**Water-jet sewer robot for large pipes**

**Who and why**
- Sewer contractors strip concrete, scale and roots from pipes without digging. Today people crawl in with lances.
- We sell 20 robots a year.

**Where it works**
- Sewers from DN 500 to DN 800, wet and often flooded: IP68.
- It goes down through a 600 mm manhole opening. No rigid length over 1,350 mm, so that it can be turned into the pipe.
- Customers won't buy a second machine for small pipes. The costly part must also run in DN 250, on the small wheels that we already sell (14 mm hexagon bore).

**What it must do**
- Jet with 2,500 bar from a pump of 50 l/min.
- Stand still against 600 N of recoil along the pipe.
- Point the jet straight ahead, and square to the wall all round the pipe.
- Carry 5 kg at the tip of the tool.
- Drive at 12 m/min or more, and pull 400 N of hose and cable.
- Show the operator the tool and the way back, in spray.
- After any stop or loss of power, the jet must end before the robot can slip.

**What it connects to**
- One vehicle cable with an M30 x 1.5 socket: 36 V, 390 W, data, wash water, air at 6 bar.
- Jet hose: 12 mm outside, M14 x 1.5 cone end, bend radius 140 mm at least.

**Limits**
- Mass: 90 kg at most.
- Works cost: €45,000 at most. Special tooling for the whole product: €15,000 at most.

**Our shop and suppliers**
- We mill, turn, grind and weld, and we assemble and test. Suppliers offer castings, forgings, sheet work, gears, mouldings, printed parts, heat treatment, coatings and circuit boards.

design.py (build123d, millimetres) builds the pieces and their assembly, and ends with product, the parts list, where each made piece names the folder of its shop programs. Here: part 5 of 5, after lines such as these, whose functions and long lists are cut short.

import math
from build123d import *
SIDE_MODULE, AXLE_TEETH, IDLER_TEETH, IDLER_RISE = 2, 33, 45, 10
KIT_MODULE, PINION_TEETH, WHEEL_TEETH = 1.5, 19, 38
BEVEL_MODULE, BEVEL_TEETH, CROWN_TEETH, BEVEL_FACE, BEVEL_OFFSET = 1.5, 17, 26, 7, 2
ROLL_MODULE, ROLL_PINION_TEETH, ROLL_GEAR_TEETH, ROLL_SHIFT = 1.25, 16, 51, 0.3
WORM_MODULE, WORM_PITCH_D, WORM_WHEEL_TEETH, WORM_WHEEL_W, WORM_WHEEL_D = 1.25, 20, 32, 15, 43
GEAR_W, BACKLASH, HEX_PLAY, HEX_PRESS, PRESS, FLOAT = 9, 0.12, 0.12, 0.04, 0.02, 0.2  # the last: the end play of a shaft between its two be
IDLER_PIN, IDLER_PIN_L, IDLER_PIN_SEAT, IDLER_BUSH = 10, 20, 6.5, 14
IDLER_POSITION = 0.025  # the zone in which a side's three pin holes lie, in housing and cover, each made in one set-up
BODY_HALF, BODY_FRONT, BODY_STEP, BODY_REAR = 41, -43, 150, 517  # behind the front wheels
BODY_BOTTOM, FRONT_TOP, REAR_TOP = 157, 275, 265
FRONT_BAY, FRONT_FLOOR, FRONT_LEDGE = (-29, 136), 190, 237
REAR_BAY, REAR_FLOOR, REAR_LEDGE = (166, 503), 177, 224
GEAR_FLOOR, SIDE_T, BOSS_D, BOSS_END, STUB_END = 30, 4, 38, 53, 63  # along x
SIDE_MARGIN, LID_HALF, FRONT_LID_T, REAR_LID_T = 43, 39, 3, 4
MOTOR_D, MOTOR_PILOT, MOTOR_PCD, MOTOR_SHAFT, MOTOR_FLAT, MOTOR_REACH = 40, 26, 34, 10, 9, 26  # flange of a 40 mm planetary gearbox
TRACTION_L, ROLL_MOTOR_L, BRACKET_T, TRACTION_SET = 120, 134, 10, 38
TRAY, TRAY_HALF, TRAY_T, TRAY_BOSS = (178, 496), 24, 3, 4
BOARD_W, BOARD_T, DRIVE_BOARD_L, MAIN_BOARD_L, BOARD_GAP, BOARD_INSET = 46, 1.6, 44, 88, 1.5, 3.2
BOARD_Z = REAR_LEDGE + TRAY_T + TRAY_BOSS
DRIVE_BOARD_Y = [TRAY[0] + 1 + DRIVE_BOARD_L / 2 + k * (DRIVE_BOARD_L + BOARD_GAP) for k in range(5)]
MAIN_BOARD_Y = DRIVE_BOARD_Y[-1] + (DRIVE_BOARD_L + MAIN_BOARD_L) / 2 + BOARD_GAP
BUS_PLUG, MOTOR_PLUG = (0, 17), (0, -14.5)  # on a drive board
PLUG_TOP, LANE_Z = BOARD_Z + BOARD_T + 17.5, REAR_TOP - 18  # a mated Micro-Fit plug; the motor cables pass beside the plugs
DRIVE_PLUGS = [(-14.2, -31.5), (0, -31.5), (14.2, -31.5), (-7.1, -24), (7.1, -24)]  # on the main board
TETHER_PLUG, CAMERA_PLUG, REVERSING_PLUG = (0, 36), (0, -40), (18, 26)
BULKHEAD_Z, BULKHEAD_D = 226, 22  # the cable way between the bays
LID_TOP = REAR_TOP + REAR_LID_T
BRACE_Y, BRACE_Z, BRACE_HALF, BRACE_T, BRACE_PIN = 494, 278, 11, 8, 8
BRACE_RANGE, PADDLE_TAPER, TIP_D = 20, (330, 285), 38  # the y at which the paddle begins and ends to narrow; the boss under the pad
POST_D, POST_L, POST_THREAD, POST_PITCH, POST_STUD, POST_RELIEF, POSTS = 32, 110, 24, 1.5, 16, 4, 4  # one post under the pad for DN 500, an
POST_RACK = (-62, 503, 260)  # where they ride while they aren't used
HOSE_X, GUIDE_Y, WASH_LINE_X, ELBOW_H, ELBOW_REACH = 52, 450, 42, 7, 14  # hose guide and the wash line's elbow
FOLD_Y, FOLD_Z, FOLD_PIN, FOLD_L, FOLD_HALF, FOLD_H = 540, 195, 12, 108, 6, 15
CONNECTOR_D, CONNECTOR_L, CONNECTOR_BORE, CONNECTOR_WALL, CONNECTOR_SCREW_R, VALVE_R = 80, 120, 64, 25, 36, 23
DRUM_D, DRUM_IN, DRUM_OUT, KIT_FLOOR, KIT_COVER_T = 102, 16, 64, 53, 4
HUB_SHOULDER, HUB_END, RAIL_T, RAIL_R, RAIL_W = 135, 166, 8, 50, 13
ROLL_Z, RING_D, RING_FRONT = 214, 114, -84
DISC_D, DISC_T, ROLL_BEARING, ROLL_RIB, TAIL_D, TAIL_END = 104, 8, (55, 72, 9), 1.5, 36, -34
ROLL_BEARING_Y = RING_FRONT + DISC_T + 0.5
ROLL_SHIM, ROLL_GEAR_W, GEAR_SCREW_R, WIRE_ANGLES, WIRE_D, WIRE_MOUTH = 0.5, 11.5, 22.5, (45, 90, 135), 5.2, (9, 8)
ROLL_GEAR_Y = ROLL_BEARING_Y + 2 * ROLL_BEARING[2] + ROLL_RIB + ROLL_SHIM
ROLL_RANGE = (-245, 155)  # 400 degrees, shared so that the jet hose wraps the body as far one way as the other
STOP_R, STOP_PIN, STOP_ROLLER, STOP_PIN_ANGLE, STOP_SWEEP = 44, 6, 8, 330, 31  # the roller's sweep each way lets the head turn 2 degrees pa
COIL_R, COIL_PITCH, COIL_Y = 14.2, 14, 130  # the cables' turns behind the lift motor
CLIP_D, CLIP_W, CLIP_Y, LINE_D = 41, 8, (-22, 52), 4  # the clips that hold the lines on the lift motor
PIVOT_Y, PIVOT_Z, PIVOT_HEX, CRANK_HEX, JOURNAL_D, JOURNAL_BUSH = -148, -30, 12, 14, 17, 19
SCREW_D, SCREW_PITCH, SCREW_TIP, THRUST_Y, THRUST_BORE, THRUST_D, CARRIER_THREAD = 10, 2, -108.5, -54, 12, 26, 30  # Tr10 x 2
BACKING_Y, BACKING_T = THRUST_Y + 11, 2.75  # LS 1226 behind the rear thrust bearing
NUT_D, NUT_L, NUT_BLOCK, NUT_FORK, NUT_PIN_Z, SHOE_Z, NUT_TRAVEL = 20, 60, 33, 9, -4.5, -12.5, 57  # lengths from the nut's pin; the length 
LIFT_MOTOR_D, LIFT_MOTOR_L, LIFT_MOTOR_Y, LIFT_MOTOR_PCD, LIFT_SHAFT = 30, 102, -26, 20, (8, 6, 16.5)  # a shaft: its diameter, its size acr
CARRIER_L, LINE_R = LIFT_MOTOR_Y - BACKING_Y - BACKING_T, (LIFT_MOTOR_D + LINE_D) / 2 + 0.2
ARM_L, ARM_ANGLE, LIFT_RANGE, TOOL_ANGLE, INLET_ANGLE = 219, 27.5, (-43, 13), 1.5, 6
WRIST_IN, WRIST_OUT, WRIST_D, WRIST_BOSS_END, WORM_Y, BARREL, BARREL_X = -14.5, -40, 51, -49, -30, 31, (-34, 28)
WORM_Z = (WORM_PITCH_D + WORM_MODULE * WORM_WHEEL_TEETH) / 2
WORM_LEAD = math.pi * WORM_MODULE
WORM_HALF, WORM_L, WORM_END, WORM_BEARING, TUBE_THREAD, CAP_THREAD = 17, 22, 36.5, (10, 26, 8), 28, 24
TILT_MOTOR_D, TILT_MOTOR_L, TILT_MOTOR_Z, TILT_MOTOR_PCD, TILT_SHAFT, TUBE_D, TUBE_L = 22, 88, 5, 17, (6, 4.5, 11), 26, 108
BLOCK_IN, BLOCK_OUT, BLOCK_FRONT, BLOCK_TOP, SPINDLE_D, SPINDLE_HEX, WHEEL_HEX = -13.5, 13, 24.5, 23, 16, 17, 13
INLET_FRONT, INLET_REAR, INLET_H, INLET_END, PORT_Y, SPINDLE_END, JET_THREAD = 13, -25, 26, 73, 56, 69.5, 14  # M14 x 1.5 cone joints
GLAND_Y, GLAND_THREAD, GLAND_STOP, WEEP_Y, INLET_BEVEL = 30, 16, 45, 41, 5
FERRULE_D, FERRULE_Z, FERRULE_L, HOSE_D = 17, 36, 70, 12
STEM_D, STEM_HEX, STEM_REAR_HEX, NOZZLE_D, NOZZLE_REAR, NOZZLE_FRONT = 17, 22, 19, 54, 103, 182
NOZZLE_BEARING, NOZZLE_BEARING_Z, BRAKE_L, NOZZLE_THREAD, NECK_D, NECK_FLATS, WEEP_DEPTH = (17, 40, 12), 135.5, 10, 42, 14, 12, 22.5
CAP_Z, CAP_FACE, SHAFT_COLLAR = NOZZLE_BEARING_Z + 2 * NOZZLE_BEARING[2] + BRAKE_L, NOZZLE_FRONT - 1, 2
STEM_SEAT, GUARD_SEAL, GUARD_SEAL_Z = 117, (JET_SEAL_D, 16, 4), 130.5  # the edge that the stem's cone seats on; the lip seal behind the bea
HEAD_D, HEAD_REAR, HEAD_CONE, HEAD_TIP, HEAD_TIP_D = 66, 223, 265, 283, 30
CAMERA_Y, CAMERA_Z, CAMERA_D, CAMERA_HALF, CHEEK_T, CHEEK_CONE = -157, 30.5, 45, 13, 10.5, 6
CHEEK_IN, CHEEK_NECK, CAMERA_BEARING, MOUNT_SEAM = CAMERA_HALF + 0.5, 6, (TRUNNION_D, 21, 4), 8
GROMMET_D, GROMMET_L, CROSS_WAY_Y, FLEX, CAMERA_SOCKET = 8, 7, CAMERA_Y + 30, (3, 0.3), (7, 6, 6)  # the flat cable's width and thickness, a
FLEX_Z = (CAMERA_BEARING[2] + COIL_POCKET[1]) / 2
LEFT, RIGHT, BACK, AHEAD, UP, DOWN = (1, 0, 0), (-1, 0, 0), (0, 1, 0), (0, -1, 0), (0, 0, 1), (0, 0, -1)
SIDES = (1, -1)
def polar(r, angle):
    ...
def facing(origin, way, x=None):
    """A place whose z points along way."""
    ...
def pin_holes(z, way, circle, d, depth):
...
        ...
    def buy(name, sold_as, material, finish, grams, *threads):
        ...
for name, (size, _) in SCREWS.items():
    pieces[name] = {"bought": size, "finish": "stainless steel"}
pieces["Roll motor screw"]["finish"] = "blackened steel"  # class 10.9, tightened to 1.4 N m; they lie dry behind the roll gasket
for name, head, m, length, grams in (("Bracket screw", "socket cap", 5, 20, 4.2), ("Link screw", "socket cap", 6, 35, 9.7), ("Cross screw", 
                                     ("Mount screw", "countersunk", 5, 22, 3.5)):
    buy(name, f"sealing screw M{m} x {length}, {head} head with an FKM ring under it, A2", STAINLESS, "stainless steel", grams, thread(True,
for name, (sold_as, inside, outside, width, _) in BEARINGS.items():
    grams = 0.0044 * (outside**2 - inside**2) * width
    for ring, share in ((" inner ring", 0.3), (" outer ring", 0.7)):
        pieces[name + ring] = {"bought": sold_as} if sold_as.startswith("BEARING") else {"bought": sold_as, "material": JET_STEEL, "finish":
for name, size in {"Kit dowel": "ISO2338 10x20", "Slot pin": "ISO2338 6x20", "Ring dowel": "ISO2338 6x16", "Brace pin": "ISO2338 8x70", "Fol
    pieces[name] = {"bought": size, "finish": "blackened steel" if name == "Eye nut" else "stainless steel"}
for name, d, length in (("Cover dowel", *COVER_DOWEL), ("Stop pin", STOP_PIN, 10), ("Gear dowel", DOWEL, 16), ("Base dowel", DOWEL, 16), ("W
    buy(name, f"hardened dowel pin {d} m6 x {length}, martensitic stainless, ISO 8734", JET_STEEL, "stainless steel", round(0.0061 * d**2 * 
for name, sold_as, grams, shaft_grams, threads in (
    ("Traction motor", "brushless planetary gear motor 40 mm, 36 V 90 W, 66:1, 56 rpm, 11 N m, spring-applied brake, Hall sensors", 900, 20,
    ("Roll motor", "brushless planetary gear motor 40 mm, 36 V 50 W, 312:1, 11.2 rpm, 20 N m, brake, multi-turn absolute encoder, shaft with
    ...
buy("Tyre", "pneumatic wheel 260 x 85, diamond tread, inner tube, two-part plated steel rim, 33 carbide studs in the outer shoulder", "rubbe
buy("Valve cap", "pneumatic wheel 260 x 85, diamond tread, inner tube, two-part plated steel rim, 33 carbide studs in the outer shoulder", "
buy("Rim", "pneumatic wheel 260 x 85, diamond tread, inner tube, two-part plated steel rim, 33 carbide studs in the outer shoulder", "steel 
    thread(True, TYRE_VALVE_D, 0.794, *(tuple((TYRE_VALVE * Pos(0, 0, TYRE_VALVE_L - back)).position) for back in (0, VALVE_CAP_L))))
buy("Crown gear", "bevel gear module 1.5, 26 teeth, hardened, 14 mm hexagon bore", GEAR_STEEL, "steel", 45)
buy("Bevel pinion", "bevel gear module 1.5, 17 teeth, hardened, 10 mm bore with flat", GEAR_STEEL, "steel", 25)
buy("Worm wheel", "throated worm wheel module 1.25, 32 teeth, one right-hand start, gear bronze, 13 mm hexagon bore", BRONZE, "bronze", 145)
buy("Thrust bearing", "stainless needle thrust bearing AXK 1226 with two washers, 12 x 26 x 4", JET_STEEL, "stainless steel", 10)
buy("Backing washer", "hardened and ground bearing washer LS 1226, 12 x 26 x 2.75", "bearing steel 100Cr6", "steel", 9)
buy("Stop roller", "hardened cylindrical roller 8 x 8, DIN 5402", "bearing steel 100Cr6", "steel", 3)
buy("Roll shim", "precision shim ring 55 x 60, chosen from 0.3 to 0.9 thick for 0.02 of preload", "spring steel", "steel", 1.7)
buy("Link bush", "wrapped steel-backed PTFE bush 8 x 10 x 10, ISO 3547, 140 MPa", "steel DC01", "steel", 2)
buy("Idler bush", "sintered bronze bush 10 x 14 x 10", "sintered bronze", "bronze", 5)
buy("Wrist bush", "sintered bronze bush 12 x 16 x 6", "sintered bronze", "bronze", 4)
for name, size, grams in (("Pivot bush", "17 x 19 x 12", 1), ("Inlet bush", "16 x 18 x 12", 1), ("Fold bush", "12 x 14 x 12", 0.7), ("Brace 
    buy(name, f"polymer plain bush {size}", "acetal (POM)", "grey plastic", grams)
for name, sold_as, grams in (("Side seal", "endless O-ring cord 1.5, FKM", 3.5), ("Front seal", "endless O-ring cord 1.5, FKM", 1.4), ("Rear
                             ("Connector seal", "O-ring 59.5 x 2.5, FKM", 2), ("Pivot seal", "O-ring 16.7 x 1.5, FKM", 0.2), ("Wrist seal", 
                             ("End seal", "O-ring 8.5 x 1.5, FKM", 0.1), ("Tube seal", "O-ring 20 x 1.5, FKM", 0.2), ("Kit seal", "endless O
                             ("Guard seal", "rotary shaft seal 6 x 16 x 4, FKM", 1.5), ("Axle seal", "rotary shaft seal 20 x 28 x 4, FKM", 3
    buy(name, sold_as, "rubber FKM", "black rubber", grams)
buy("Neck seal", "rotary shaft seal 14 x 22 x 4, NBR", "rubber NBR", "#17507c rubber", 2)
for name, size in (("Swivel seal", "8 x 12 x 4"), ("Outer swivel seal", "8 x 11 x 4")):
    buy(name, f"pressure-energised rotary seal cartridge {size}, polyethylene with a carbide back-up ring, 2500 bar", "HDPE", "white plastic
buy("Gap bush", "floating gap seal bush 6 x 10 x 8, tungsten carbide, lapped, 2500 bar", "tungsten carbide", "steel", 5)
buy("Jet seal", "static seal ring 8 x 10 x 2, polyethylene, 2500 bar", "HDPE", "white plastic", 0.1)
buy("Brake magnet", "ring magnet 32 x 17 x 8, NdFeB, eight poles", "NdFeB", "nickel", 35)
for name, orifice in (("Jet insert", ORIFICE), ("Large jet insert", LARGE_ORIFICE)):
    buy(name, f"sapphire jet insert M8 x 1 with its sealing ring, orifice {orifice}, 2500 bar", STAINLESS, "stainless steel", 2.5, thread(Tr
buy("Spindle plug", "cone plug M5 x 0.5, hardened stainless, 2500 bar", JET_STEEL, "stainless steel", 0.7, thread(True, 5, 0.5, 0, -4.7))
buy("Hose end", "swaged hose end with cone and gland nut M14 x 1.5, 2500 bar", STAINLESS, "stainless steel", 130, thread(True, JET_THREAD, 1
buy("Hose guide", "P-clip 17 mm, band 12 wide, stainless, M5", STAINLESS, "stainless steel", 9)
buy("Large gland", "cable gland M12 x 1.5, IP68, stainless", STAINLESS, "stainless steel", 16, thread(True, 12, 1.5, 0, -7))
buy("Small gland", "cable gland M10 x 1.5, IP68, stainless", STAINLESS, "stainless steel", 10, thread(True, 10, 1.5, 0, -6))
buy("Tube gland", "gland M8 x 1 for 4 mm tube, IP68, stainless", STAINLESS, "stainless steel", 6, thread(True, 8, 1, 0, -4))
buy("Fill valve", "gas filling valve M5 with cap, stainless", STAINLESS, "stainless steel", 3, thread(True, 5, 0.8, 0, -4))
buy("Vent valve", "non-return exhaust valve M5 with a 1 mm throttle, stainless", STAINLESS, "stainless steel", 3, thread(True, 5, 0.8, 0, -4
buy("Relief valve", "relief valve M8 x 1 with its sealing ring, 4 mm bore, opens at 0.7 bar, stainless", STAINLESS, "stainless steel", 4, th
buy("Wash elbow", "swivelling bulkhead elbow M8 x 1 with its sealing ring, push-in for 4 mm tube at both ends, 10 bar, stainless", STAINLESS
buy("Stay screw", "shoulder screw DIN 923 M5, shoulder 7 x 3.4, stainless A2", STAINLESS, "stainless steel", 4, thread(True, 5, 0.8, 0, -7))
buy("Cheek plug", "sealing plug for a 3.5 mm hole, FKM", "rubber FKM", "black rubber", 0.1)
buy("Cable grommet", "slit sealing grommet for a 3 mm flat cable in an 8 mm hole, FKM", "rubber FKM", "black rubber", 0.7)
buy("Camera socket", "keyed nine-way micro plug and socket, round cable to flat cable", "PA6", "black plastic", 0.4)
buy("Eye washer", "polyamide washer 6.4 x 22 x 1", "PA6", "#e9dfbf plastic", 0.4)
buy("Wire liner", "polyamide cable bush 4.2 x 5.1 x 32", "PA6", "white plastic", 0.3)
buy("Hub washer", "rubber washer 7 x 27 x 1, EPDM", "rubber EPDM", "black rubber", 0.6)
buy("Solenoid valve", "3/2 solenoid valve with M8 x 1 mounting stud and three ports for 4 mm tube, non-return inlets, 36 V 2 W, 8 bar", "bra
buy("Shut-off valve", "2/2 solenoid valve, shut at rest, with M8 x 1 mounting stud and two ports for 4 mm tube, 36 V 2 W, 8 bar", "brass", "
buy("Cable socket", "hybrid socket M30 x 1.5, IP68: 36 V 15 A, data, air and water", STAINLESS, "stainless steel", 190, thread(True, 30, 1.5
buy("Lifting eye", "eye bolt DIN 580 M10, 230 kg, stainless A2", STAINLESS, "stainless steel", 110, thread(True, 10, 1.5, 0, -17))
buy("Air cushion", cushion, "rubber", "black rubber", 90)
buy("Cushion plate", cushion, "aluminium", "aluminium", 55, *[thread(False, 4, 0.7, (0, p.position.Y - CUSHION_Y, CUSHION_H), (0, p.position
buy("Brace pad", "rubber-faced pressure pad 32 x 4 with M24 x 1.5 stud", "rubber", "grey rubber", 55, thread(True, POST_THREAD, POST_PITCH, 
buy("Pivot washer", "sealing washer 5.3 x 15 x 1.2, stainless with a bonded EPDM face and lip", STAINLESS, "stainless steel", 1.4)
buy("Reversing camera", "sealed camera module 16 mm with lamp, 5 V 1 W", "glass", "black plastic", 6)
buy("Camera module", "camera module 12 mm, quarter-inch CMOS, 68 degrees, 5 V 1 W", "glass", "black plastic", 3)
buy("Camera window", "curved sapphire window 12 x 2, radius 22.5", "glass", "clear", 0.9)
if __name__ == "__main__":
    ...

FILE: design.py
    buy("Camera lamp", "white power LED 5 mm, 6 V 125 mA, 110 lm", "silicone", "white plastic", 0.1)
    buy("Wiper", "wiper lip profile 6 x 3.3, 24 long", "rubber EPDM", "black rubber", 0.3)
    pieces["Lift screw"]["threads"] = [thread(True, SCREW_D, SCREW_PITCH, SCREW_TIP, THRUST_Y - 3)]
    pieces["Lift nut"]["threads"] = [thread(False, SCREW_D, SCREW_PITCH, NUT_FORK, NUT_L)]
    pieces["Roll head"]["threads"] = [thread(False, CARRIER_THREAD, 1, BACKING_Y + 2.5, TAIL_END)]
    pieces["Motor carrier"]["threads"] = [thread(True, CARRIER_THREAD, 1, 8, CARRIER_L)]
    pieces["Brace post"]["threads"] = [thread(True, POST_THREAD, POST_PITCH, -POST_STUD, -POST_RELIEF), thread(False, POST_THREAD, POST_PITCH, POST_L - POST_STUD - 3, POST_L)]
    pieces["Brace hinge"]["threads"] = [thread(False, POST_THREAD, POST_PITCH, POST_RACK, (POST_RACK[0], BODY_REAR, POST_RACK[2]))]
    pieces["Wheel shaft"]["threads"] = [thread(False, 8, 1.25, HUB_END - 18.5, HUB_END - 0.5)]
    pieces["Hub lock"]["threads"] = [thread(True, 8, 1.25, -16, -2.5)]
    pieces["Front axle"]["threads"] = pieces["Rear axle"]["threads"] = [thread(False, 6, 1, STUB_END - 12, STUB_END)]
    pieces["Wrist case"]["threads"] = [thread(False, TUBE_THREAD, 1, (BARREL_X[0], WORM_Y, WORM_Z), (BARREL_X[0] + 7, WORM_Y, WORM_Z))]
    pieces["Motor tube"]["threads"] = [thread(True, TUBE_THREAD, 1, -6.5, -1.5), thread(False, CAP_THREAD, 1, TUBE_L - 6.5, TUBE_L)]
    pieces["Tube cap"]["threads"] = [thread(True, CAP_THREAD, 1, -6, -1.5)]
    pieces["Inlet block"]["threads"] = [thread(False, GLAND_THREAD, 1, GLAND_Y, GLAND_Y + 9.5)]
    pieces["Swivel gland"]["threads"] = [thread(True, GLAND_THREAD, 1, GLAND_Y + 0.5, GLAND_Y + 8.5)]
    pieces["Tool block"]["threads"] = [thread(False, JET_THREAD, 1.5, (BLOCK_FRONT, 0, 0), (BLOCK_FRONT - 13, 0, 0))]
    pieces["Stem"]["threads"] = [thread(True, JET_THREAD, 1.5, SPINDLE_HEX / 2 + 4, BLOCK_FRONT - 1), thread(True, JET_THREAD, 1.5, NOZZLE_REAR + 1.5, STEM_SEAT - 4.5)]
    pieces["Nozzle body"]["threads"] = [thread(False, JET_THREAD, 1.5, NOZZLE_REAR, STEM_SEAT - 3), thread(False, NOZZLE_THREAD, 1.5, CAP_Z, CAP_Z + 8.5)]
    pieces["Nozzle cap"]["threads"] = [thread(True, NOZZLE_THREAD, 1.5, CAP_Z, CAP_Z + 6)]
    pieces["Nozzle shaft"]["threads"] = [thread(True, 12, 1.5, HEAD_REAR + 2, HEAD_REAR + 14.5)]
    pieces["Nozzle head"]["threads"] = [thread(False, 12, 1.5, HEAD_REAR, HEAD_REAR + 17)]

    # ------------------------------------------------------------ bodies and joints
    def c(name, *numbers):
        return [f"{name}-{k}" for k in numbers or (1,)]

    def one(*names):
        return [f"{name}-1" for name in names]

    def nth(k, *names):
        return [f"{name}-{k}" for name in names]

    def all_screws(*names):
        return [copy for name in names for copy in c(name, *range(1, len(SCREWS[name][1]) + 1))]

    def rings(name, *numbers):
        return c(name + " inner ring", *numbers) + c(name + " outer ring", *numbers)

    def hinge(name, on, at, axis, **more):
        joints.append({"name": name, "type": "hinge", "on": on, "moves": name, "at": tuple(at), "axis": tuple(axis), **more})

    def pin_holes(places):
        return {"features": [{"at": tuple(place.position), "d": IDLER_PIN - PRESS, "size": "H7", "position": IDLER_POSITION} for place in places]}

    def way(place, direction=UP):
        return tuple((place * Pos(direction)).position - place.position)

    bodies, joints, couples, joins = {"frame": one("Housing")}, [], [], []
    AXLES = ["Front axle-1", "Front axle-2", "Rear axle-1", "Rear axle-2"]
    CORNER_NAMES = ["front left", "front right", "rear left", "rear right"]

    for k, (corner, axle_copy) in enumerate(zip(CORNER_NAMES, AXLES), 1):
        bodies[corner + " wheel"] = nth(k, "Wheel shaft", "Wheel gear", "Drum bearing inner ring", "Extension bearing inner ring", "Hub", "Hub lock", "Hub washer", "Rim", "Valve cap", "Tyre") + c("Rim screw", *range(4 * k - 3, 4 * k + 1))
        bodies[corner + " kit idler"] = [f"Kit idler-{k}", f"Idler bush-{k + 6}"]
        bodies[corner + " axle"] = [axle_copy, *nth(k, "Axle gear", "Axle bearing inner ring", "Cover bearing inner ring", "Stub pinion"), *(c("Crown gear", k - 2) if k > 2 else [])]
        for part, places in ((" wheel", wheels), (" kit idler", kit_idlers), (" axle", axles)):
            hinge(corner + part, "frame", places(KIT_FLOOR)[k - 1].position, LEFT)
        cover = f"Side cover-{2 - k % 2}"
        joins += [[a, b, "press"] for a, b in (
            (f"Drum bearing inner ring-{k}", f"Wheel shaft-{k}"), (f"Extension bearing inner ring-{k}", f"Wheel shaft-{k}"),
            (f"Wheel seal-{k}", f"Extension-{k}"), (f"Wheel seal-{k + 4}", f"Extension-{k}"), (f"Idler bush-{k + 6}", f"Kit idler-{k}"), (f"Idler pin-{k + 6}", f"Kit housing-{k}"),
            (f"Axle bearing inner ring-{k}", axle_copy), (f"Cover bearing inner ring-{k}", axle_copy), (f"Axle seal-{k}", cover))]
        joins.append([f"Extension-{k}", f"Kit cover-{k}", "glue"])  # the bond seals the spigot
    for k, (side, s) in enumerate(zip(("left", "right"), SIDES), 1):
        for n in (1, 2, 3):
            copy = 3 * k - 3 + n
            bodies[f"{side} idler {n}"] = nth(copy, "Idler", "Idler bush")
            hinge(f"{side} idler {n}", "frame", idlers(GEAR_FLOOR)[copy - 1].position, LEFT)
            joins += [[f"Idler bush-{copy}", f"Idler-{copy}", "press"], [f"Idler pin-{copy}", "Housing-1", "press"]]
        bodies[side + " motor"] = nth(k, "Traction motor shaft", "Bevel pinion", "Pinion bearing inner ring")
        hinge(side + " motor", "frame", TRACTION[k - 1].position, BACK)
        joins += [[f"Bevel pinion-{k}", f"Traction motor shaft-{k}", "glue"], [f"Crown gear-{k}", f"Rear axle-{k}", "glue"],
                  [f"Pinion bearing inner ring-{k}", f"Traction motor shaft-{k}", "glue"], [f"Pinion bearing outer ring-{k}", f"Motor bracket-{k}", "press"]]  # the bonds: anaerobic retaining compound
        train = [(f"rear {side} wheel", f"Wheel gear-{k + 2}", WHEEL_TEETH, None), (f"rear {side} kit idler", f"Kit idler-{k + 2}", PINION_TEETH, None),
                 (f"rear {side} axle", f"Stub pinion-{k + 2}", PINION_TEETH, (f"Axle gear-{k + 2}", AXLE_TEETH)), *[(f"{side} idler {n}", f"Idler-{3 * k - 3 + n}", IDLER_TEETH, None) for n in (3, 2, 1)],
                 (f"front {side} axle", f"Axle gear-{k}", AXLE_TEETH, (f"Stub pinion-{k}", PINION_TEETH)), (f"front {side} kit idler", f"Kit idler-{k}", PINION_TEETH, None), (f"front {side} wheel", f"Wheel gear-{k}", WHEEL_TEETH, None)]
        for (drive, gear, teeth, second), (follows, mate, mate_teeth, _) in zip(train, train[1:]):
            gear, teeth = second or (gear, teeth)
            couples.append({"follows": follows, "drive": drive, "ratio": -teeth / mate_teeth, "between": [mate, gear]})
        couples.append({"follows": side + " motor", "drive": f"rear {side} axle", "ratio": CROWN_TEETH / BEVEL_TEETH, "between": [f"Bevel pinion-{k}", f"Crown gear-{k}"]})

    bodies["roll pinion"] = one("Roll motor shaft", "Roll pinion", "Needle bearing inner ring")
    bodies["arm roll"] = (one("Roll head", "Roll seal", "Roll gear", "Roll shim", "Stop pin", "Head gasket", "Motor carrier", "Backing washer", "Lift motor", "Nut shoe", "Arm base", "Base cover", "Cover gasket", "Camera mount", "Camera motor shaft",
                              "Camera cheek", "Cable cheek", "Cheek plug", "Camera socket", "Wiper holder", "Wiper", "Wash jet") + c("Wire liner", 1, 2, 3) + c("Cable grommet", 2)
                      + [copy for k in (1, 2) for copy in nth(k, "Roll bearing inner ring", "Gear dowel", "Base dowel", "Thrust bearing", "Cable clip", "Pivot bush", "Pivot seal", "Camera bearing outer ring", "Small gland")]
                      + all_screws("Gear screw", "Lift motor screw", "Carrier lock", "Shoe screw", "Base screw", "Base cover screw", "Grease plug", "Mount screw", "Cheek screw", "Wiper screw"))
    bodies["lift screw"] = one("Lift screw", "Lift motor shaft")
    bodies["lift nut"] = one("Lift nut", "Nut pin")
    bodies["lift link"] = one("Lift link") + c("Link bush", 1, 2)
    bodies["roll stop"] = one("Stop roller")
    bodies["lift"] = (one("Pivot shaft", "Crank", "Crank pin", "Left arm", "Right arm", "Arm cover", "Wrist case", "Wrist plug", "Wrist bush", "Motor tube", "Tilt motor", "Tube cap", "Tube seal", "Strap", "Eye washer", "Eye nut",
                          "Inlet block", "Inlet bush", "Swivel gland", "Swivel seal", "Outer swivel seal", "Hose end")
                      + ["Small gland-3"] + c("Hub dowel", *range(1, 13)) + [copy for k in (1, 2) for copy in nth(k, "Pivot hub", "Pivot washer", "Wrist dowel", "Worm bearing outer ring")]
                      + all_screws("Hub screw", "Pivot screw", "Wrist screw", "Arm cover screw", "Collar screw", "Strap screw", "Eye screw", "Tilt motor screw", "Gland lock"))
    bodies["worm"] = one("Worm", "Tilt motor shaft") + c("Worm bearing inner ring", 1, 2)
    bodies["tilt"] = (one("Spindle", "Wrist seal", "End seal", "Worm wheel", "Tool block", "Stem", "Nozzle body", "Gap bush", "Jet seal", "Guard seal", "Brake sleeve", "Nozzle cap", "Nozzle cap lock", "Neck seal")
                      + c("Spindle plug", 1, 2) + c("Nozzle bearing outer ring", 1, 2))
    bodies["spin"] = one("Nozzle shaft", "Nozzle head", "Brake magnet", "Large jet insert") + c("Nozzle bearing inner ring", 1, 2) + c("Jet insert", *range(1, 7))
    bodies["camera"] = one("Camera drum", "Camera lid", "Camera motor", "Camera module", "Camera window", "Cable grommet") + c("Camera lamp", 1, 2, 3, 4) + c("Camera bearing inner ring", 1, 2)
    bodies["brace"] = one("Brace arm", "Brace pad", "Cushion plate") + c("Brace bush", 1, 2) + c("Stay screw", 3, 4) + all_screws("Cushion screw")
    bodies["left stay"], bodies["right stay"] = c("Brace stay", 1), c("Brace stay", 2)
    bodies["fold"] = one("Fold link", "Fold bush", "Connector housing", "Connector cap", "Connector seal", "Cable socket", "Lifting eye", "Vent valve", "Shut-off valve") + ["Large gland-2"] + c("Tube gland", 1, 2) + c("Solenoid valve", 1, 2) + all_screws("Link screw", "Connector screw")
    # The controller ends the driven ranges by their absolute encoders, which keep their count without power. Two degrees further, the roll's stop pin has its roller at the end of the pocket
    hinge("arm roll", "frame", (0, RING_FRONT, ROLL_Z), BACK, range=ROLL_RANGE)
    hinge("roll pinion", "frame", ROLL_MOTOR.position, BACK)
    hinge("roll stop", "frame", (0, ROLL_BEARING_Y, ROLL_Z), BACK, range=(0, 2 * STOP_SWEEP))
    hinge("lift", "arm roll", PIVOT, RIGHT, range=LIFT_RANGE)
    hinge("lift link", "lift", CRANK_PIN, RIGHT)
    joints.append({"name": "lift nut", "type": "slide", "on": "arm roll", "moves": "lift nut", "at": tuple(NUT_PIN), "axis": BACK})
    hinge("lift screw", "arm roll", (0, THRUST_Y, ROLL_Z), BACK)
    hinge("tilt", "lift", WRIST.position, RIGHT, range=(-130, 50))
    hinge("worm", "lift", WORM.position, way(WORM))
    hinge("spin", "tilt", (NOZZLE * Pos(0, 0, NOZZLE_FRONT)).position, way(NOZZLE), holds_by="load")  # free: the side jets give 0.55 N m, bearings and seals take 0.17, and the magnet brakes it
    hinge("camera", "arm roll", CAMERA.position, RIGHT, range=(-135, 160))
    hinge("brace", "frame", (0, BRACE_Y, BRACE_Z), RIGHT, range=(0, BRACE_RANGE))
    for side, pivot in zip(("left", "right"), STAY_SCREWS):
        hinge(side + " stay", "frame", pivot.position, LEFT)
    hinge("fold", "frame", (0, FOLD_Y, FOLD_Z), LEFT, range=(0, 90), holds_by="hand")
    couples += [
        {"follows": "roll pinion", "drive": "arm roll", "ratio": -ROLL_GEAR_TEETH / ROLL_PINION_TEETH, "between": one("Roll pinion", "Roll gear")},
        {"follows": "lift screw", "drive": "lift nut", "ratio": -360 / SCREW_PITCH, "between": one("Lift screw", "Lift nut")},
        {"follows": "worm", "drive": "tilt", "ratio": -WORM_WHEEL_TEETH, "between": one("Worm", "Worm wheel")},
    ]
    joins += [[*one(a, b), "press"] for a, b in (
        ("Wrist bush", "Wrist case"), ("Inlet bush", "Inlet block"), ("Nut pin", "Lift nut"), ("Crank pin", "Crank"), ("Jet seal", "Nozzle body"), ("Guard seal", "Nozzle body"), ("Neck seal", "Nozzle cap"),
        ("Crank", "Pivot shaft"), ("Worm wheel", "Spindle"), ("Swivel seal", "Inlet block"), ("Outer swivel seal", "Inlet block"), ("Stop pin", "Roll head"),
        ("Jet seal", "Gap bush"), ("Cheek plug", "Cable cheek"), ("Needle bearing outer ring", "Housing"),
        ("Cable grommet", "Camera lid"), ("Brace pin", "Brace hinge"), ("Fold pin", "Fold clevis"), ("Fold bush", "Fold link"))]
    joins += [[*one(a, b), "glue"] for a, b in (("Roll pinion", "Roll motor shaft"), ("Brake magnet", "Nozzle shaft"), ("Camera motor", "Camera drum"), ("Camera module", "Camera drum"), ("Camera window", "Camera drum"),
                                                ("Wiper", "Wiper holder"), ("Reversing camera", "Housing"), ("Wrist plug", "Wrist case"), ("Camera lid", "Camera drum"), ("Wash jet", "Wiper holder"),
                                                ("Camera socket", "Camera mount"), ("Motor tube", "Wrist case"))]  # the last: a locker that seals the thread, holds the bearings' setting, and lets go with a spanner
    joins.append([*one("Needle bearing inner ring", "Roll motor shaft"), "glue"])  # anaerobic retaining compound, put into the ring's bore
    joins += [[ring, "Worm-1", "glue"] for ring in c("Worm bearing inner ring", 1, 2)]  # likewise
    joins += [[liner, "Roll head-1", "glue"] for liner in c("Wire liner", 1, 2, 3)] + [[clip, "Lift motor-1", "glue"] for clip in c("Cable clip", 1, 2)]
    joins += [[f"Cover dowel-{k + 1}", f"Kit housing-{k // 2 + 1}", "press"] for k in range(8)] + [[f"Slot pin-{k + 1}", f"Kit housing-{k // 4 + 1}", "glue"] for k in range(16)]
    joins += [[lamp, "Camera drum-1", "glue"] for lamp in c("Camera lamp", 1, 2, 3, 4)] + [[f"Hub dowel-{k}", "Left arm-1" if k < 7 else "Right arm-1", "press"] for k in range(1, 13)]
    joins += [["Inlet block-1", "Left arm-1", "clamp"], ["Cable grommet-2", "Camera mount-1", "press"], ["Cable grommet-2", "Cable cheek-1", "press"]]
    for k in (1, 2):
        joins += [[f"{a}-{k}", b, "press"] for a, b in (
            ("Roll bearing inner ring", "Roll head-1"), ("Roll bearing outer ring", "Roll housing-1"), ("Nozzle bearing inner ring", "Nozzle shaft-1"), ("Pivot bush", "Arm base-1"), ("Ring dowel", "Housing-1"),
            ("Camera bearing inner ring", ("Camera drum-1", "Camera lid-1")[k - 1]), ("Gear dowel", "Roll head-1"), ("Base dowel", "Roll head-1"), ("Wrist dowel", "Wrist case-1"),
            ("Pivot hub", "Pivot shaft-1"), ("Link bush", "Lift link-1"), ("Brace bush", "Brace arm-1"))]

    # ------------------------------------------------------------ order of assembly
    def put(copies, direction=None, travel=40, **more):
        copies = [copies] if isinstance(copies, str) else copies
        return [{"put": copies, **({"from": tuple(direction), "travel": travel} if direction else {}), **more}]

    def group(name, *steps):
        return [{"group": name, "steps": [step for some in steps for step in some]}]

    def driven(name, *numbers):
        """Screws, each along its own axis."""
        ways = {}
        for k in numbers or range(1, len(SCREWS[name][1]) + 1):
            ways.setdefault(tuple(round(v, 6) + 0 for v in way(SCREWS[name][1][k - 1])), []).append(f"{name}-{k}")
        return [step for direction, copies in ways.items() for step in put(copies, direction, float(SCREWS[name][0].split("x")[1]) + 12)]

    def stretched(copies):
        return put(copies, in_place="opened")

    order = put("Housing-1")
    for k, s in enumerate(SIDES, 1):
        out, into, three = (s, 0, 0), (-s, 0, 0), range(3 * k - 2, 3 * k + 1)
        order += put(c("Idler pin", *three), out)
        for n in (k, k + 2):
            order += group(f"axle {n}", put(AXLES[n - 1]), put(f"Axle gear-{n}", into), put(rings("Axle bearing", n), into), put(rings("Cover bearing", n), out)) + put(f"@axle {n}", out, 60)
        order += put(f"Crown gear-{k}", path=[(-s * 14, 0, 0), (0, 0, 110)])
        for n in three:
            order += group(f"idler {n}", put(f"Idler-{n}"), put(f"Idler bush-{n}", out, 15)) + put(f"@idler {n}", out)
        order += put(f"Side seal-{k}", out) + group(f"side cover {k}", put(f"Side cover-{k}"), put(c("Axle seal", k, k + 2), out))
        order += put(f"@side cover {k}", out) + driven("Side screw", *range(12 * k - 11, 12 * k + 1)) + put(c("Boss seal", k, k + 2), out) + put(c("Stub pinion", k, k + 2), out)
    for k, s in enumerate(SIDES, 1):
        order += group(f"traction drive {k}", put(f"Motor bracket-{k}"), put(rings("Pinion bearing", k), (0, s, 0)), put(nth(k, "Traction motor", "Traction motor shaft"), (0, -s, 0)),
                       driven("Traction motor screw", *range(4 * k - 3, 4 * k + 1)), put(f"Bevel pinion-{k}", (0, s, 0)))
        order += put(f"@traction drive {k}", path=[(0, -7 * s, 0), (0, 0, 110)]) + driven("Bracket screw", 2 * k - 1, 2 * k)
    order += put(one("Roll motor", "Roll motor shaft"), path=[(0, MOTOR_REACH + 1, 0), (0, 0, 60)]) + driven("Roll motor screw") + put(rings("Needle bearing", 1), AHEAD) + put("Roll pinion-1", AHEAD)
    order += put(c("Ring dowel", 1, 2), AHEAD) + put("Roll gasket-1", AHEAD)
    order += group("lift motor", put("Motor carrier-1"), put(one("Lift motor", "Lift motor shaft"), BACK), driven("Lift motor screw"), put("Cable clip-1", BACK, 110), put("Cable clip-2", BACK))
    order += group("roll head", put("Roll head-1"), stretched("Roll seal-1"), put(c("Gear dowel", 1, 2) + one("Stop pin"), BACK), put(rings("Roll bearing", 1), BACK, 60))
    order += group("roll module", put("Roll housing-1"), put("Stop roller-1", AHEAD), put("@roll head", AHEAD, 60), put(rings("Roll bearing", 2), BACK), put("Roll shim-1", BACK), put("Roll gear-1", BACK), driven("Gear screw"),
                   put(c("Wire liner", 1, 2, 3), AHEAD, 50), put("Thrust bearing-1", BACK), put("Lift screw-1", BACK, 90), put("Thrust bearing-2", BACK), put("Backing washer-1", BACK), put("@lift motor", BACK), driven("Carrier lock"))
    order += put("@roll module", AHEAD, 140) + driven("Ring screw") + put(c("Base dowel", 1, 2), AHEAD) + put("Head gasket-1", AHEAD) + put("Nut shoe-1", AHEAD) + driven("Shoe screw")
    order += group("lift link", put("Lift link-1"), put(c("Link bush", 1, 2), LEFT))
    order += group("crank", put("Lift nut-1"), put("@lift link", AHEAD), put("Nut pin-1", LEFT), put("Crank-1", AHEAD), put("Crank pin-1", LEFT))
    order += group("arm base", put("Arm base-1"), *[put(f"{name}-{k}", (s, 0, 0)) for k, s in enumerate(SIDES, 1) for name in ("Pivot bush", "Pivot seal")], put("@crank", BACK, 100), put("Pivot shaft-1", LEFT, 100))
    order += put("@arm base", AHEAD, 100) + driven("Base screw") + put("Cover gasket-1", AHEAD) + put("Base cover-1", AHEAD) + driven("Base cover screw") + driven("Grease plug")
    order += put("Board tray-1", UP, 60) + driven("Tray screw") + put(c("Drive board", 1, 2, 3, 4, 5) + one("Main board"), UP, 60) + driven("Board screw") + put(one("Reversing camera", "Large gland", "Fill valve"), BACK)
    order += group("rear lid", put("Rear lid-1"), put("Wash elbow-1", UP))  # the wash line is pushed into the elbow before the lid goes down
    order += put(one("Front seal", "Rear seal"), UP) + put("Front lid-1", UP) + put("@rear lid", UP) + driven("Lid screw") + put("Relief valve-1", UP)
    order += put(one("Air cushion", "Cushion plate"), UP) + driven("Ear screw") + put(c("Stay lug", 1, 2), UP) + driven("Lug screw")
    order += group("brace", put("Brace arm-1"), put("Brace bush-1", LEFT), put("Brace bush-2", RIGHT), put("Brace pad-1", UP), put("Brace hinge-1", BACK), put("Brace pin-1", LEFT, 80), driven("Brace pin lock"))
    order += put("Hose guide-1", UP) + driven("Guide screw") + put("@brace", UP) + driven("Hinge screw") + driven("Cushion screw") + put("Fold clevis-1", BACK) + driven("Clevis screw")
    for k, s in enumerate(SIDES, 1):
        order += put(f"Brace stay-{k}", (s, 0, 0)) + put(c("Stay screw", k, k + 2), (s, 0, 0), 20)
    order += group("connector cap", put("Connector cap-1"), stretched("Connector seal-1"), put("Cable socket-1", BACK), put(c("Solenoid valve", 1, 2) + one("Shut-off valve"), AHEAD))
    order += group("connector", put("Connector housing-1"), put(["Large gland-2", "Vent valve-1", *c("Tube gland", 1, 2)], AHEAD), put("Fold link-1", AHEAD), driven("Link screw"), put("Fold bush-1", LEFT), put("Lifting eye-1", UP), put("@connector cap", BACK, 70),
                   driven("Connector screw"))
    order += put("@connector", BACK, 60) + put("Fold pin-1", LEFT, 50) + driven("Fold pin lock")
    order += group("camera lid", put("Camera lid-1"), put(rings("Camera bearing", 2), RIGHT))
    order += group("camera drum", put("Camera drum-1"), put(rings("Camera bearing", 1), LEFT), put(one("Camera motor", "Camera motor shaft"), RIGHT), put("Camera module-1", AHEAD),
                   put(one("Camera window") + c("Camera lamp", 1, 2, 3, 4), AHEAD), put("@camera lid", RIGHT), put("Cable grommet-1", RIGHT))
    order += group("cheek 2", put("Cable cheek-1"), put("Cheek plug-1", BACK))
    order += group("wiper", put("Wiper holder-1"), put("Wiper-1", DOWN), put("Wash jet-1", BACK, 60))
    order += group("camera", put("Camera mount-1"), put(c("Small gland", 1, 2), AHEAD), put("Cable grommet-2", RIGHT), put("Camera socket-1", BACK), put("Camera cheek-1", LEFT), driven("Cheek screw", 1, 2),
                   put("@camera drum", RIGHT, 50), put("@cheek 2", RIGHT), driven("Cheek screw", 3, 4), put("@wiper", UP), driven("Wiper screw"))
    order += put("@camera", UP, 70) + driven("Mount screw")
    to_motor = way(WORM)
    order += group("tube cap", put("Tube cap-1"), stretched("Tube seal-1"))
    order += group("tilt motor", put("Motor tube-1"), put(one("Tilt motor", "Tilt motor shaft"), to_motor, 130), driven("Tilt motor screw"), put("@tube cap", to_motor), put("Small gland-3", to_motor))
    order += group("spindle", put("Spindle-1"), put("Spindle plug-1", LEFT), put("Spindle plug-2", RIGHT), put("Tool block-1", RIGHT, 70), stretched("Wrist seal-1"), put("Wrist plug-1", RIGHT, 50), put("Worm wheel-1", RIGHT),
                   stretched("End seal-1"))
    order += group("wrist", put("Wrist case-1"), put("Wrist bush-1", LEFT), put(rings("Worm bearing", 1), to_motor, 70), put("@spindle", LEFT, 45), put("Worm-1", to_motor, 70, lead=WORM_LEAD, at=tuple(WORM.position)),
                   put(rings("Worm bearing", 2), to_motor), put("@tilt motor", to_motor), put(c("Wrist dowel", 1, 2), RIGHT))
    order += group("right arm", put("Right arm-1"), put("Pivot hub-2", RIGHT, 50), driven("Hub screw", *range(7, 13)), put(c("Hub dowel", *range(7, 13)), RIGHT), put("Arm cover-1", LEFT), driven("Arm cover screw"), put("@wrist", LEFT), driven("Wrist screw"))
    order += group("left arm", put("Left arm-1"), put("Pivot hub-1", LEFT, 50), driven("Hub screw", *range(1, 7)), put(c("Hub dowel", *range(1, 7)), LEFT))
    order += put("@right arm", RIGHT, 60) + put("@left arm", LEFT, 70) + put("Pivot washer-1", LEFT) + put("Pivot washer-2", RIGHT) + driven("Pivot screw")
    order += group("inlet", put("Inlet block-1"), put("Outer swivel seal-1", RIGHT, 60), put("Swivel seal-1", RIGHT, 50), put("Swivel gland-1", RIGHT), driven("Gland lock"), put("Inlet bush-1", RIGHT), put("Hose end-1", way(HOSE_END)))
    order += put("@inlet", LEFT, 60) + put("Eye washer-1", LEFT) + put("Strap-1", way(ARM)) + driven("Strap screw") + driven("Eye screw") + put("Eye nut-1", LEFT) + driven("Collar screw")
    ahead, behind = way(NOZZLE), way(NOZZLE, DOWN)
    order += group("rotor", put("Nozzle shaft-1"), put("Brake magnet-1", behind), put(rings("Nozzle bearing", 1), behind), put("Brake sleeve-1", ahead, 120), put(rings("Nozzle bearing", 2), ahead, 100))
    order += group("nozzle cap", put("Nozzle cap-1"), put("Neck seal-1", ahead))
    order += group("nozzle head", put("Nozzle head-1"), *[put(f"Jet insert-{k}", way(port)) for k, port in enumerate(JETS, 1)], put("Large jet insert-1", way(LARGE_JET)))
    order += group("gap seal", put("Gap bush-1"), put("Jet seal-1", behind))
    order += group("nozzle", put("Nozzle body-1"), put("@gap seal", behind), put("Guard seal-1", ahead, 70), put("@rotor", ahead, 80), put("@nozzle cap", ahead, 80), driven("Nozzle cap lock"), put("@nozzle head", ahead))
    order += put("Stem-1", ahead) + put("@nozzle", ahead)
    kit = []
    for k in (1, 2):
        order += group(f"end block {k}", put(f"Kit housing-{2 * k - 1}"), put(f"Kit dowel-{k}", RIGHT), put(f"Kit housing-{2 * k}", RIGHT), driven("Cross screw", 2 * k - 1, 2 * k))
        kit += put(f"@end block {k}", DOWN, 90)
    kit += driven("Member screw")
    for k, s in enumerate(SIDES * 2, 1):
        out, into = (s, 0, 0), (-s, 0, 0)
        order += group(f"wheel shaft {k}", put(f"Wheel shaft-{k}"), put(f"Wheel gear-{k}", into), put(rings("Drum bearing", k), into), put(rings("Extension bearing", k), out, 110))
        order += group(f"kit idler {k}", put(f"Kit idler-{k}"), put(f"Idler bush-{k + 6}", out, 15))
        order += group(f"kit cover {k}", put(f"Extension-{k}"), put(f"Wheel seal-{k}", out), put(f"Wheel seal-{k + 4}", out), put(f"Kit cover-{k}", into), driven("Extension screw", *range(4 * k - 3, 4 * k + 1)), put(f"Kit seal-{k}", into))
        kit += put([f"Idler pin-{k + 6}", *c("Cover dowel", 2 * k - 1, 2 * k), *c("Slot pin", *range(4 * k - 3, 4 * k + 1))], out) + put(f"@wheel shaft {k}", out) + put(f"@kit idler {k}", out) + put(f"@kit cover {k}", out, 110)
    order += group("kit", put("Central member-1"), kit, driven("Kit cover screw"), put("Side rail-1", LEFT, 110), put("Side rail-2", RIGHT, 110), driven("Rail screw")) + put("@kit", DOWN, 110)
    for k, s in enumerate(SIDES * 2, 1):
        out = (s, 0, 0)
        order += put(c("Cap gasket", 2 * k - 1, 2 * k), UP) + put(f"Kit cap-{k}", UP, 60) + driven("Cap screw", 2 * k - 1, 2 * k)
        order += group(f"lock plug {k}", put(f"Lock plug-{k}"), stretched(f"Plug seal-{k}")) + put(f"@lock plug {k}", out) + put(f"Lock plate-{k}", out) + driven("Lock plate screw", 2 * k - 1, 2 * k)
        order += group(f"wheel {k}", put(f"Hub-{k}"), put(nth(k, "Rim", "Valve cap", "Tyre"), out, 70), driven("Rim screw", *range(4 * k - 3, 4 * k + 1))) + put(f"@wheel {k}", out, 90)
        order += group(f"hub lock {k}", put(f"Hub lock-{k}"), stretched(f"Hub washer-{k}")) + put(f"@hub lock {k}", out, 60)
    order += [step for k in range(1, POSTS + 1) for step in put(f"Brace post-{k}", AHEAD, POST_STUD + 2)]

    # ------------------------------------------------------------ cables and lines
    # Rails. 36 V at the cable socket, 11 A at most: from the vehicle to the main board, fused at 12 A. It feeds the valves and, through a fuse of 200 mA, the four lamps in series at 125 mA.
    #   36 V drives: behind the main board's stop switch, which conducts only while the console's stop loop is closed and the controller hears the console. Without it the three brakes close.
    #   The same loop goes on through a relay on the main board and back to the vehicle, where it holds the pump's dump valve shut. The relay holds only while the controller allows the jet
    #   and valve 1 is on: a stop, a blown fuse, a reset or a leak ends the jet at once, and the brace lets go through its throttle some seconds later.
    #   5 V, 1 A: the main board's converter, for relay and reversing camera and, through a fuse of 500 mA, for camera and camera motor.  3.3 V: a regulator on each board, for controllers, Hall sensors and encoders.
    # Drive boards 1 to 5 (three-phase bridge that a comparator cuts off at 3 A, brake output, Hall and encoder inputs) hang on the main board by a bus lead each (36 V, CAN):
    #   1 roll motor with brake and encoder; 2 lift motor and encoder; 3 tilt motor and encoder; 4 left and 5 right traction motor with brake and Hall sensors. One motor cable each.
    # Main board: camera motor, its encoder, lamps and camera module by the camera cable; reversing camera by its lead; pressure and tilt sensors on the board;
    #   three solenoid valves by low-side switches, through three cores of the tether lead that join the valves' leads at the socket.
    # Valve 1 fills the air cushion (6 bar) or, at rest, empties it through the vent valve; its line stays outside the hull. Valve 2 chooses water or, at rest, air that dries the window.
    #   Valve 3, behind it, lets either go to the wash jet and is shut at rest. A change of the hull's pressure shuts it, and the relief valve keeps the hull under 1 bar.
    # The jet hose (12 mm, 2800 bar, least bend radius 140) slides in its guide: the roll draws it from a bight behind the robot, where the hose is tied to the tether. Both go on to the vehicle
    BLUE, SHEATH, POLES = "#2a7fe0 plastic", "black rubber", ((1, "red plastic"), (-1, "black plastic"))

    def cable(d, finish, *points):
        return {"d": d, "finish": finish, "through": [[body, tuple(at), tuple(direction)] for body, at, direction in points]}

    def mouth(body, place, z, sense=1, x=0, y=0):
        return body, (place * Pos(x, y, z)).position, way(place, (0, 0, sense))

    def fixed(x, y, z, direction):
        return "frame", (x, y, z), direction

    def rolling(x, y, z, direction):
        return "arm roll", (x, y, ROLL_Z + z), direction

    def plug(board_y, at, direction):
        return fixed(at[0], board_y + at[1], BOARD_Z + BOARD_T + 1, direction)

    def lane(x, z, start, end):
        """A run above the boards."""
        sense = math.copysign(1, end - start)
        ys = (start + 14 * sense, end - 14 * sense) if abs(end - start) > 40 else ((start + end) / 2,)
        return [fixed(x, y, z, (0, sense, 0)) for y in ys]

    def motor_lead(k, d, *points):
        """Its sheath ends short of drive board k's plug; the cores lie side by side from there, and drop into the plug from above."""
        x, y = MOTOR_PLUG[0], DRIVE_BOARD_Y[k] + MOTOR_PLUG[1]
        end = Vector(points[0][1])
        crest = fixed((x + 0.4 * end.X), y + 0.4 * (end.Y - y), PLUG_TOP + 5, (end.X, end.Y - y, 0))
        return [cable(1.2, SHEATH, plug(DRIVE_BOARD_Y[k], MOTOR_PLUG, UP), fixed(x, y, PLUG_TOP, UP), crest, points[0]), cable(d, SHEATH, *points)]

    def beside(k, x, sense=-1):
        """Where the sheath of a motor lead begins."""
        return fixed(x, DRIVE_BOARD_Y[k] + MOTOR_PLUG[1] + 18 * sense, LANE_Z, (0, sense, 0))

    def bulkhead(x, z):
        return [fixed(x, REAR_BAY[0] - 3, BULKHEAD_Z + z, (0, -1, -0.15)), fixed(x, FRONT_BAY[1], BULKHEAD_Z + z, AHEAD)]

    def past_the_first_plug(x, z):
        return fixed(x, DRIVE_BOARD_Y[0] + MOTOR_PLUG[1] - 3, z, (-0.02 * x, -1, -0.5))

    def coil(offset, quarters=12):
        """Loose turns behind the lift motor, which draw in over the short way of the roll and open out over the long one."""
        point = lambda n, x, z: ("frame" if n < 6 else "arm roll", (x, COIL_Y - offset - n * COIL_PITCH / 4, ROLL_Z + z), (z, -COIL_PITCH / math.tau, -x))
        return [point(n, *polar(COIL_R, 90 - 90 * n)) for n in range(1, quarters + 1)]

    def into_head(k, offset):
        """Through the coil, under the clips on the lift motor and through a wire way of the head."""
        angle, (x, z) = WIRE_ANGLES[k], polar(LINE_R - 0.7, WIRE_ANGLES[k] + 22)
        run = [(LINE_R, CLIP_Y[1] + CLIP_W + 1), (LINE_R, CLIP_Y[0]), (GEAR_SCREW_R, ROLL_GEAR_Y + ROLL_GEAR_W + 0.5), (GEAR_SCREW_R, RING_FRONT + 4)]
        return [*coil(offset, 11), rolling(x, LIFT_MOTOR_Y + LIFT_MOTOR_L, z, (z, -LINE_R, -x)), *[rolling(polar(r, angle)[0], y, polar(r, angle)[1], AHEAD) for r, y in run]]

    def slack_loop():
        """A turn beside the camera, which gives the tilt motor's cable its length for the lift."""
        return [rolling(-30 - 1.4 * n, PIVOT_Y + 3 + y, 12 + z, (-0.06, -z / 14, y / 14)) for n, (y, z) in enumerate(polar(14, 90 + 90 * n) for n in range(5))]

    def in_the_cheek():
        """Two turns of the flat cable, on edge in the right cheek, which take the camera's swivel like a clock spring."""
        spiral = [polar(8.2 - 0.6 * n, 90 + 90 * n) for n in range(8)]
        return [("arm roll" if n < 4 else "camera", (-CHEEK_IN - FLEX_Z, CAMERA_Y + y, ROLL_Z + CAMERA_Z + z), (0, -z, y)) for n, (y, z) in enumerate(spiral)]

    def past_the_motor(aside):
        return "camera", (CAMERA * Pos(3.5, aside, 4.2 - CAMERA_HALF)).position, AHEAD

    def lamp_lead(k, pole, sense):
        return [mouth("camera", CAMERA * LAMPS[k], z, sense, 0.45 * pole) for z in (-7, -2)[::sense]]

    def valve_port(k, aside, z, sense=1):
        x, y = polar(1, VALVE_ANGLES[k])
        return "fold", (CONNECTOR * Pos((VALVE_R - 7) * x + aside * abs(y), (VALVE_R - 7) * y + aside * abs(x), socket_face - z)).position, way(CONNECTOR, (sense * x, sense * y, 0))

    def valve_end(k, sense=1):
        return mouth("fold", CONNECTOR * VALVES[k], 42, sense)

    def over_the_tail(k, s):
        """A line from inside the connector, through its gland and over the brace's hinge."""
        return [mouth("fold", TUBE_GLANDS[k], -CONNECTOR_WALL - 1), mouth("fold", TUBE_GLANDS[k], 14), fixed(s * 28, FOLD_Y + 35, 270, (0, -1, 1)), fixed(s * 36, BRACE_Y + 5, 297, (0.05 * s, -1, 0))]

    socket_face = CONNECTOR_L - 8
    left_end, right_end = ((motor * Pos(0, 0, -TRACTION_L)).position for motor in TRACTION_MOTORS)
    gland, split = CONNECTOR_GLAND.position, mouth("camera", CAMERA, 3 - CAMERA_HALF)

    tether_x, tether_y, sheath_end = REAR_GLAND.position.X, MAIN_BOARD_Y + TETHER_PLUG[1], mouth("frame", REAR_GLAND, REAR_BAY[1] - BODY_REAR - 2, -1)
    camera_y, flex_x = MAIN_BOARD_Y + CAMERA_PLUG[1], -CHEEK_IN - FLEX_Z
    cables = [
        cable(HOSE_D, "#e8b423 plastic", mouth("lift", HOSE_END, FERRULE_Z + FERRULE_L - 28), mouth("lift", HOSE_END, FERRULE_Z + FERRULE_L + 1), fixed(55, -120, 262, (0, 1, -0.05)), fixed(HOSE_X + 1, 67, 264, (0, 1, 0.02)),
              fixed(HOSE_X, 200, 267, (0, 1, 0.04)), fixed(HOSE_X, GUIDE_Y, LID_TOP + FERRULE_D / 2, BACK), fixed(CONNECTOR_D / 2 + 6.5, FOLD_Y + FOLD_L + CONNECTOR_L + 30, FOLD_Z + 10, (0, 1, -0.25))),
        # tether lead, bus leads, reversing camera
        cable(6.5, SHEATH, mouth("fold", CONNECTOR, socket_face, -1), mouth("fold", CONNECTOR, 70, -1), mouth("fold", CONNECTOR, CONNECTOR_WALL + 2, -1, gland.X, gland.Y), mouth("fold", LARGE_GLANDS[1], 18),
              fixed(-36, FOLD_Y + 42, 240, (0, -1, 0.35)), mouth("frame", REAR_GLAND, 18, -1), sheath_end),
        cable(1.8, SHEATH, sheath_end, fixed(tether_x, REAR_BAY[1] - 8.5, PLUG_TOP - 1, UP), fixed(tether_x / 2, tether_y + 4, PLUG_TOP + 8, (2, -1, 0)), fixed(0, tether_y, PLUG_TOP, DOWN), plug(MAIN_BOARD_Y, TETHER_PLUG, DOWN)),
        *[cable(4, SHEATH, plug(MAIN_BOARD_Y, at, UP), *lane(x, REAR_TOP - 5, MAIN_BOARD_Y + at[1], y + BUS_PLUG[1]), plug(y, BUS_PLUG, DOWN)) for at, y, x in zip(DRIVE_PLUGS, DRIVE_BOARD_Y, (-13, -8.8, 8.8, -4.4, 4.4))],
        cable(2, SHEATH, mouth("frame", REAR_CAMERA, -10, -1), mouth("frame", REAR_CAMERA, REAR_BAY[1] - BODY_REAR - 3, -1), fixed(REVERSING_PLUG[0], MAIN_BOARD_Y + REVERSING_PLUG[1] + 8, 245, AHEAD), plug(MAIN_BOARD_Y, REVERSING_PLUG, DOWN)),
        # motors
        *motor_lead(0, 4, fixed(0, TRAY[0] - 3, BULKHEAD_Z + 11, (0, -1, -0.7)), *bulkhead(-1.5, 7.5), mouth("frame", ROLL_MOTOR, -ROLL_MOTOR_L, 1, 0, 12)),
        *motor_lead(1, 4, beside(1, 15), past_the_first_plug(13.5, BOARD_Z + 8), *bulkhead(6.5, -1), *coil(0), mouth("arm roll", LIFT_MOTOR, -LIFT_MOTOR_L)),
        *motor_lead(2, 3.5, beside(2, -15), fixed(-15, DRIVE_BOARD_Y[0] + 15, LANE_Z, AHEAD), past_the_first_plug(-13.5, BOARD_Z + 9), *bulkhead(-7, 2), *into_head(2, 10.1), mouth("arm roll", SMALL_GLANDS[1], -6),
                    mouth("arm roll", SMALL_GLANDS[1], 14), *slack_loop(), mouth("lift", SMALL_GLANDS[2], 14, -1), mouth("lift", TUBE, TILT_MOTOR_Z + TILT_MOTOR_L, -1)),
        *motor_lead(3, 4, beside(3, -21), fixed(-21, TRAY[0] + 8, LANE_Z, AHEAD), fixed(-19.5, TRAY[0] - 6, BOARD_Z + 2, (0.2, 0, -1)), ("frame", left_end + (-9, 0, 6), (0.3, 0.7, -1))),
        *motor_lead(4, 4, beside(4, 20, 1), fixed(20, MAIN_BOARD_Y - 18, LANE_Z + 5, BACK), fixed(20, MAIN_BOARD_Y + 3, LANE_Z + 5, BACK), fixed(20, REAR_BAY[1] - 16, LANE_Z, BACK), fixed(18, REAR_BAY[1] - 3, BOARD_Z + 3, (-0.4, 0, -1)), fixed(11, REAR_BAY[1] - 3, REAR_LEDGE - 5, (-0.4, 0, -1)), ("frame", right_end + (6, 0, 4), (-0.3, -0.8, -1))),
        # camera: a round cable to the socket in the mount; from there a flat one of nine cores, through the neck, the right cheek and the drum's trunnion; a grommet seals it at each end of its wet length
        cable(2, SHEATH, plug(MAIN_BOARD_Y, CAMERA_PLUG, UP), fixed(-8, camera_y - 5, LANE_Z + 1, (-1, -0.6, 0)), *lane(-18, LANE_Z - 5, camera_y - 12, TRAY[0] + 20), past_the_first_plug(-17, BOARD_Z + 6), *bulkhead(-4, -5),
              *into_head(1, 7.2), mouth("arm roll", SOCKET_PLACE, CAMERA_SOCKET[2], -1)),
        cable(FLEX[1], "#b8742a plastic", ("arm roll", (SOCKET_PLACE * Pos(0, -CAMERA_SOCKET[1] / 2, 3)).position, UP), rolling(0, RING_FRONT - 11, CAMERA_Z, AHEAD), rolling(0, CROSS_WAY_Y + 2, CAMERA_Z, AHEAD), rolling(-2, CROSS_WAY_Y, CAMERA_Z, RIGHT),
              rolling(flex_x + 2.5, CROSS_WAY_Y, CAMERA_Z, RIGHT), rolling(flex_x, CROSS_WAY_Y - 2.5, CAMERA_Z, AHEAD), rolling(flex_x, CAMERA_Y + 10, CAMERA_Z, AHEAD),
              *in_the_cheek(), mouth("camera", CAMERA, -CHEEK_IN - 4), split),
        # in the drum its pads are soldered to the module's lead, the encoder's lead, two wires to the motor, and one round the four lamps and back, potted in their holes
        cable(1.5, SHEATH, split, past_the_motor(0), mouth("camera", CAMERA, -6, 1, 10.5)),
        cable(1.2, SHEATH, split, mouth("camera", CAMERA, CHEEK_IN + 3 - 24)),
        *[cable(0.7, colour, split, mouth("camera", CAMERA, CHEEK_IN + 3 - 24, 1, 0, s * 3)) for s, colour in POLES],
        *[cable(0.7, colour, split, past_the_motor(-1.5 * s), *lamp_lead(k, s, 1)) for k, (s, colour) in zip((0, 2), POLES)],
        *[cable(0.7, POLES[0][1], *lamp_lead(a, -1, -1), ("camera", (CAMERA * Pos(11, y, z)).position, way(CAMERA, direction)), *lamp_lead(b, 1, 1))
          for a, b, y, z, direction in ((0, 1, -8, 0, UP), (1, 3, 0, 8.8, BACK), (3, 2, 8, 0, DOWN))],
        # valves: their leads; air to the first two, water to the second; the first one's exhaust; from the second to the third; the lines to cushion and wash jet
        *[cable(1.5, SHEATH, mouth("fold", CONNECTOR, socket_face, -1, x, y), valve_port(k, 3, z)) for k, x, y, z in ((0, 6, 7, 30), (1, -6, 7, 30), (2, 2, 8, 16))],
        *[cable(LINE_D, BLUE, mouth("fold", CONNECTOR, socket_face, -1, x, y), valve_port(k, -3, z)) for k, x, y, z in ((0, 5, -9, 22), (1, -5, -9, 22), (1, 0, -11, 40))],
        cable(LINE_D, BLUE, mouth("fold", CONNECTOR, CONNECTOR_WALL - 8, 1, VENT_PORT.position.X, VENT_PORT.position.Y), mouth("fold", CONNECTOR, CONNECTOR_WALL + 2, 1, VENT_PORT.position.X, VENT_PORT.position.Y), valve_port(0, 3, 42)),
        cable(LINE_D, BLUE, valve_end(1), ("fold", (CONNECTOR * Pos(-VALVE_R / 2, VALVE_R / 2, 48)).position, way(CONNECTOR, (1, 1, 0))), valve_end(2, -1)),
        cable(LINE_D, BLUE, valve_end(0), ("fold", (CONNECTOR * Pos(20, -16, 48)).position, way(CONNECTOR, (-0.3, -1, -1))), *over_the_tail(0, -1), fixed(-41, 455, 283, (-0.05, -1, -0.45)), mouth("frame", CUSHION * CUSHION_PORT, 0, -1), mouth("frame", CUSHION * CUSHION_PORT, -8, -1)),
        cable(LINE_D, BLUE, valve_port(2, 3, 36, -1), *over_the_tail(1, 1), fixed(WASH_LINE_X, 350, 295, AHEAD), fixed(WASH_LINE_X, 240, 286, (0, -1, -0.22)),
              mouth("frame", WASH_ELBOW * facing((0, 0, ELBOW_H), LEFT), ELBOW_REACH, -1), mouth("frame", WASH_ELBOW * facing((0, 0, ELBOW_H), LEFT), ELBOW_REACH - 8, -1)),
        cable(LINE_D, BLUE, mouth("frame", WASH_PORT, -2, -1), mouth("frame", WASH_PORT, -REAR_LID_T - 6, -1), fixed(10, WASH_PORT.position.Y + 1, BULKHEAD_Z + 16, (-0.45, -0.1, -1)), *bulkhead(4, 5), *into_head(0, 4.1),
              mouth("arm roll", SMALL_GLANDS[0], -6), mouth("arm roll", SMALL_GLANDS[0], 14),
              rolling(29, -128, 3, DOWN), rolling(31, -116, -14, BACK),
              rolling(35.5, -109, 6, (0, -0.3, 1)), rolling(32, -121, 28, (-0.3, 0, 1)), rolling(27, -109, 45, (-0.1, 0.2, 1)), mouth("arm roll", WASH, -2), mouth("arm roll", WASH, 10)),
    ]

    product = {
        "name": "Water-jet sewer robot on its lift kit",
        "yearly": 20,
        "pieces": pieces,
        "bodies": bodies,
        "joins": joins,
        "joints": joints,
        "stops": [{"joint": "fold", "at": 0, "between": one("Fold link", "Fold clevis")},
                  *[{"joint": "brace", "at": BRACE_RANGE, "between": [f"Stay screw-{k + 2}", f"Brace stay-{k}"]} for k in (1, 2)]],
        "loops": [{"between": ["lift link", "lift nut"], "at": tuple(NUT_PIN), "axis": LEFT},
                  *[{"between": [side + " stay", "brace"], "type": "slot", "at": tuple(pin.position), "axis": LEFT, "along": BACK} for side, pin in zip(("left", "right"), STAY_SCREWS[2:])]],
        "couples": couples,
        "followers": [{"joint": "roll stop", "between": one("Stop roller", "Stop pin"), "pushed": True}],

        "rolls": {"along": AHEAD, "wheels": [[corner + " wheel", f"Tyre-{k}"] for k, corner in enumerate(CORNER_NAMES, 1)]},
        "drives": [
            *[{"joint": f"rear {side} wheel", "by": nth(k, "Traction motor", "Traction motor shaft"), "rated": 30, "peak": 36, "speed": 110, "brake": True} for k, side in enumerate(("left", "right"), 1)],
            {"joint": "arm roll", "by": one("Roll motor", "Roll motor shaft"), "rated": 60, "peak": 75, "speed": 21, "brake": True},
            {"joint": "lift", "by": one("Lift motor", "Lift motor shaft"), "rated": 130, "peak": 175, "speed": 4.4},
            {"joint": "tilt", "by": one("Tilt motor", "Tilt motor shaft"), "rated": 30, "peak": 38, "speed": 9.4},
            {"joint": "camera", "by": one("Camera motor shaft", "Camera motor"), "rated": 0.3, "peak": 0.45, "speed": 60},
            {"joint": "brace", "by": one("Air cushion", "Cushion plate"), "rated": 360, "peak": 360, "speed": 10},
        ],
        "tools": [{"on": "Nozzle head-1", "at": tuple((NOZZLE * Pos(0, 0, HEAD_TIP)).position), "payload_kg": 5}],
        "cables": cables,
        "order": order,
        "tolerances": {
            "Housing": pin_holes(sunk(every(FLANKS, SIDE_PINS), BODY_HALF - GEAR_FLOOR + 2)),
            "Side cover": pin_holes(sunk(SIDE_PINS, -2)),
            "together": [["Pivot hub", "Left arm"], ["Pivot hub", "Right arm"]],  # each arm and its hub are marked, and stay a pair
        },
        "show": [
            {"move": {"roll": 200, "camera": 20}, "seconds": 1.2},
            {"move": {"lift": -30, "tilt": 30, "brace": 15, "camera": 0}, "seconds": 1.1},
            {"move": {"arm roll": 50, "tilt": 45, "spin": 720}, "seconds": 1.1},
            {"move": {"arm roll": -50, "spin": 2160}, "seconds": 1.5},
            {"move": {"arm roll": 0, "lift": 0, "tilt": 0, "brace": 0, "spin": 2880}, "seconds": 1.2},
        ],
        "spec": {
            "grams": 78000,
            "volts": 36,
            "watts": 390,
            "ip": 68,
            "loads": [{"on": "Nozzle head-1", "newtons": 600, "way": behind, "at": tuple((NOZZLE * Pos(0, 0, HEAD_TIP)).position)},
                      {"joint": "lift", "newton_metres": 170}],  # the same recoil square to the arm, with weight and payload
            "flows": [{"of": "water", "bar": 2500, "in": tuple((HOSE_END * Pos(0, 0, 10)).position), "out": tuple((NOZZLE * Pos(0, 0, HEAD_TIP - 8)).position), "bore": 3}],
        },
    }
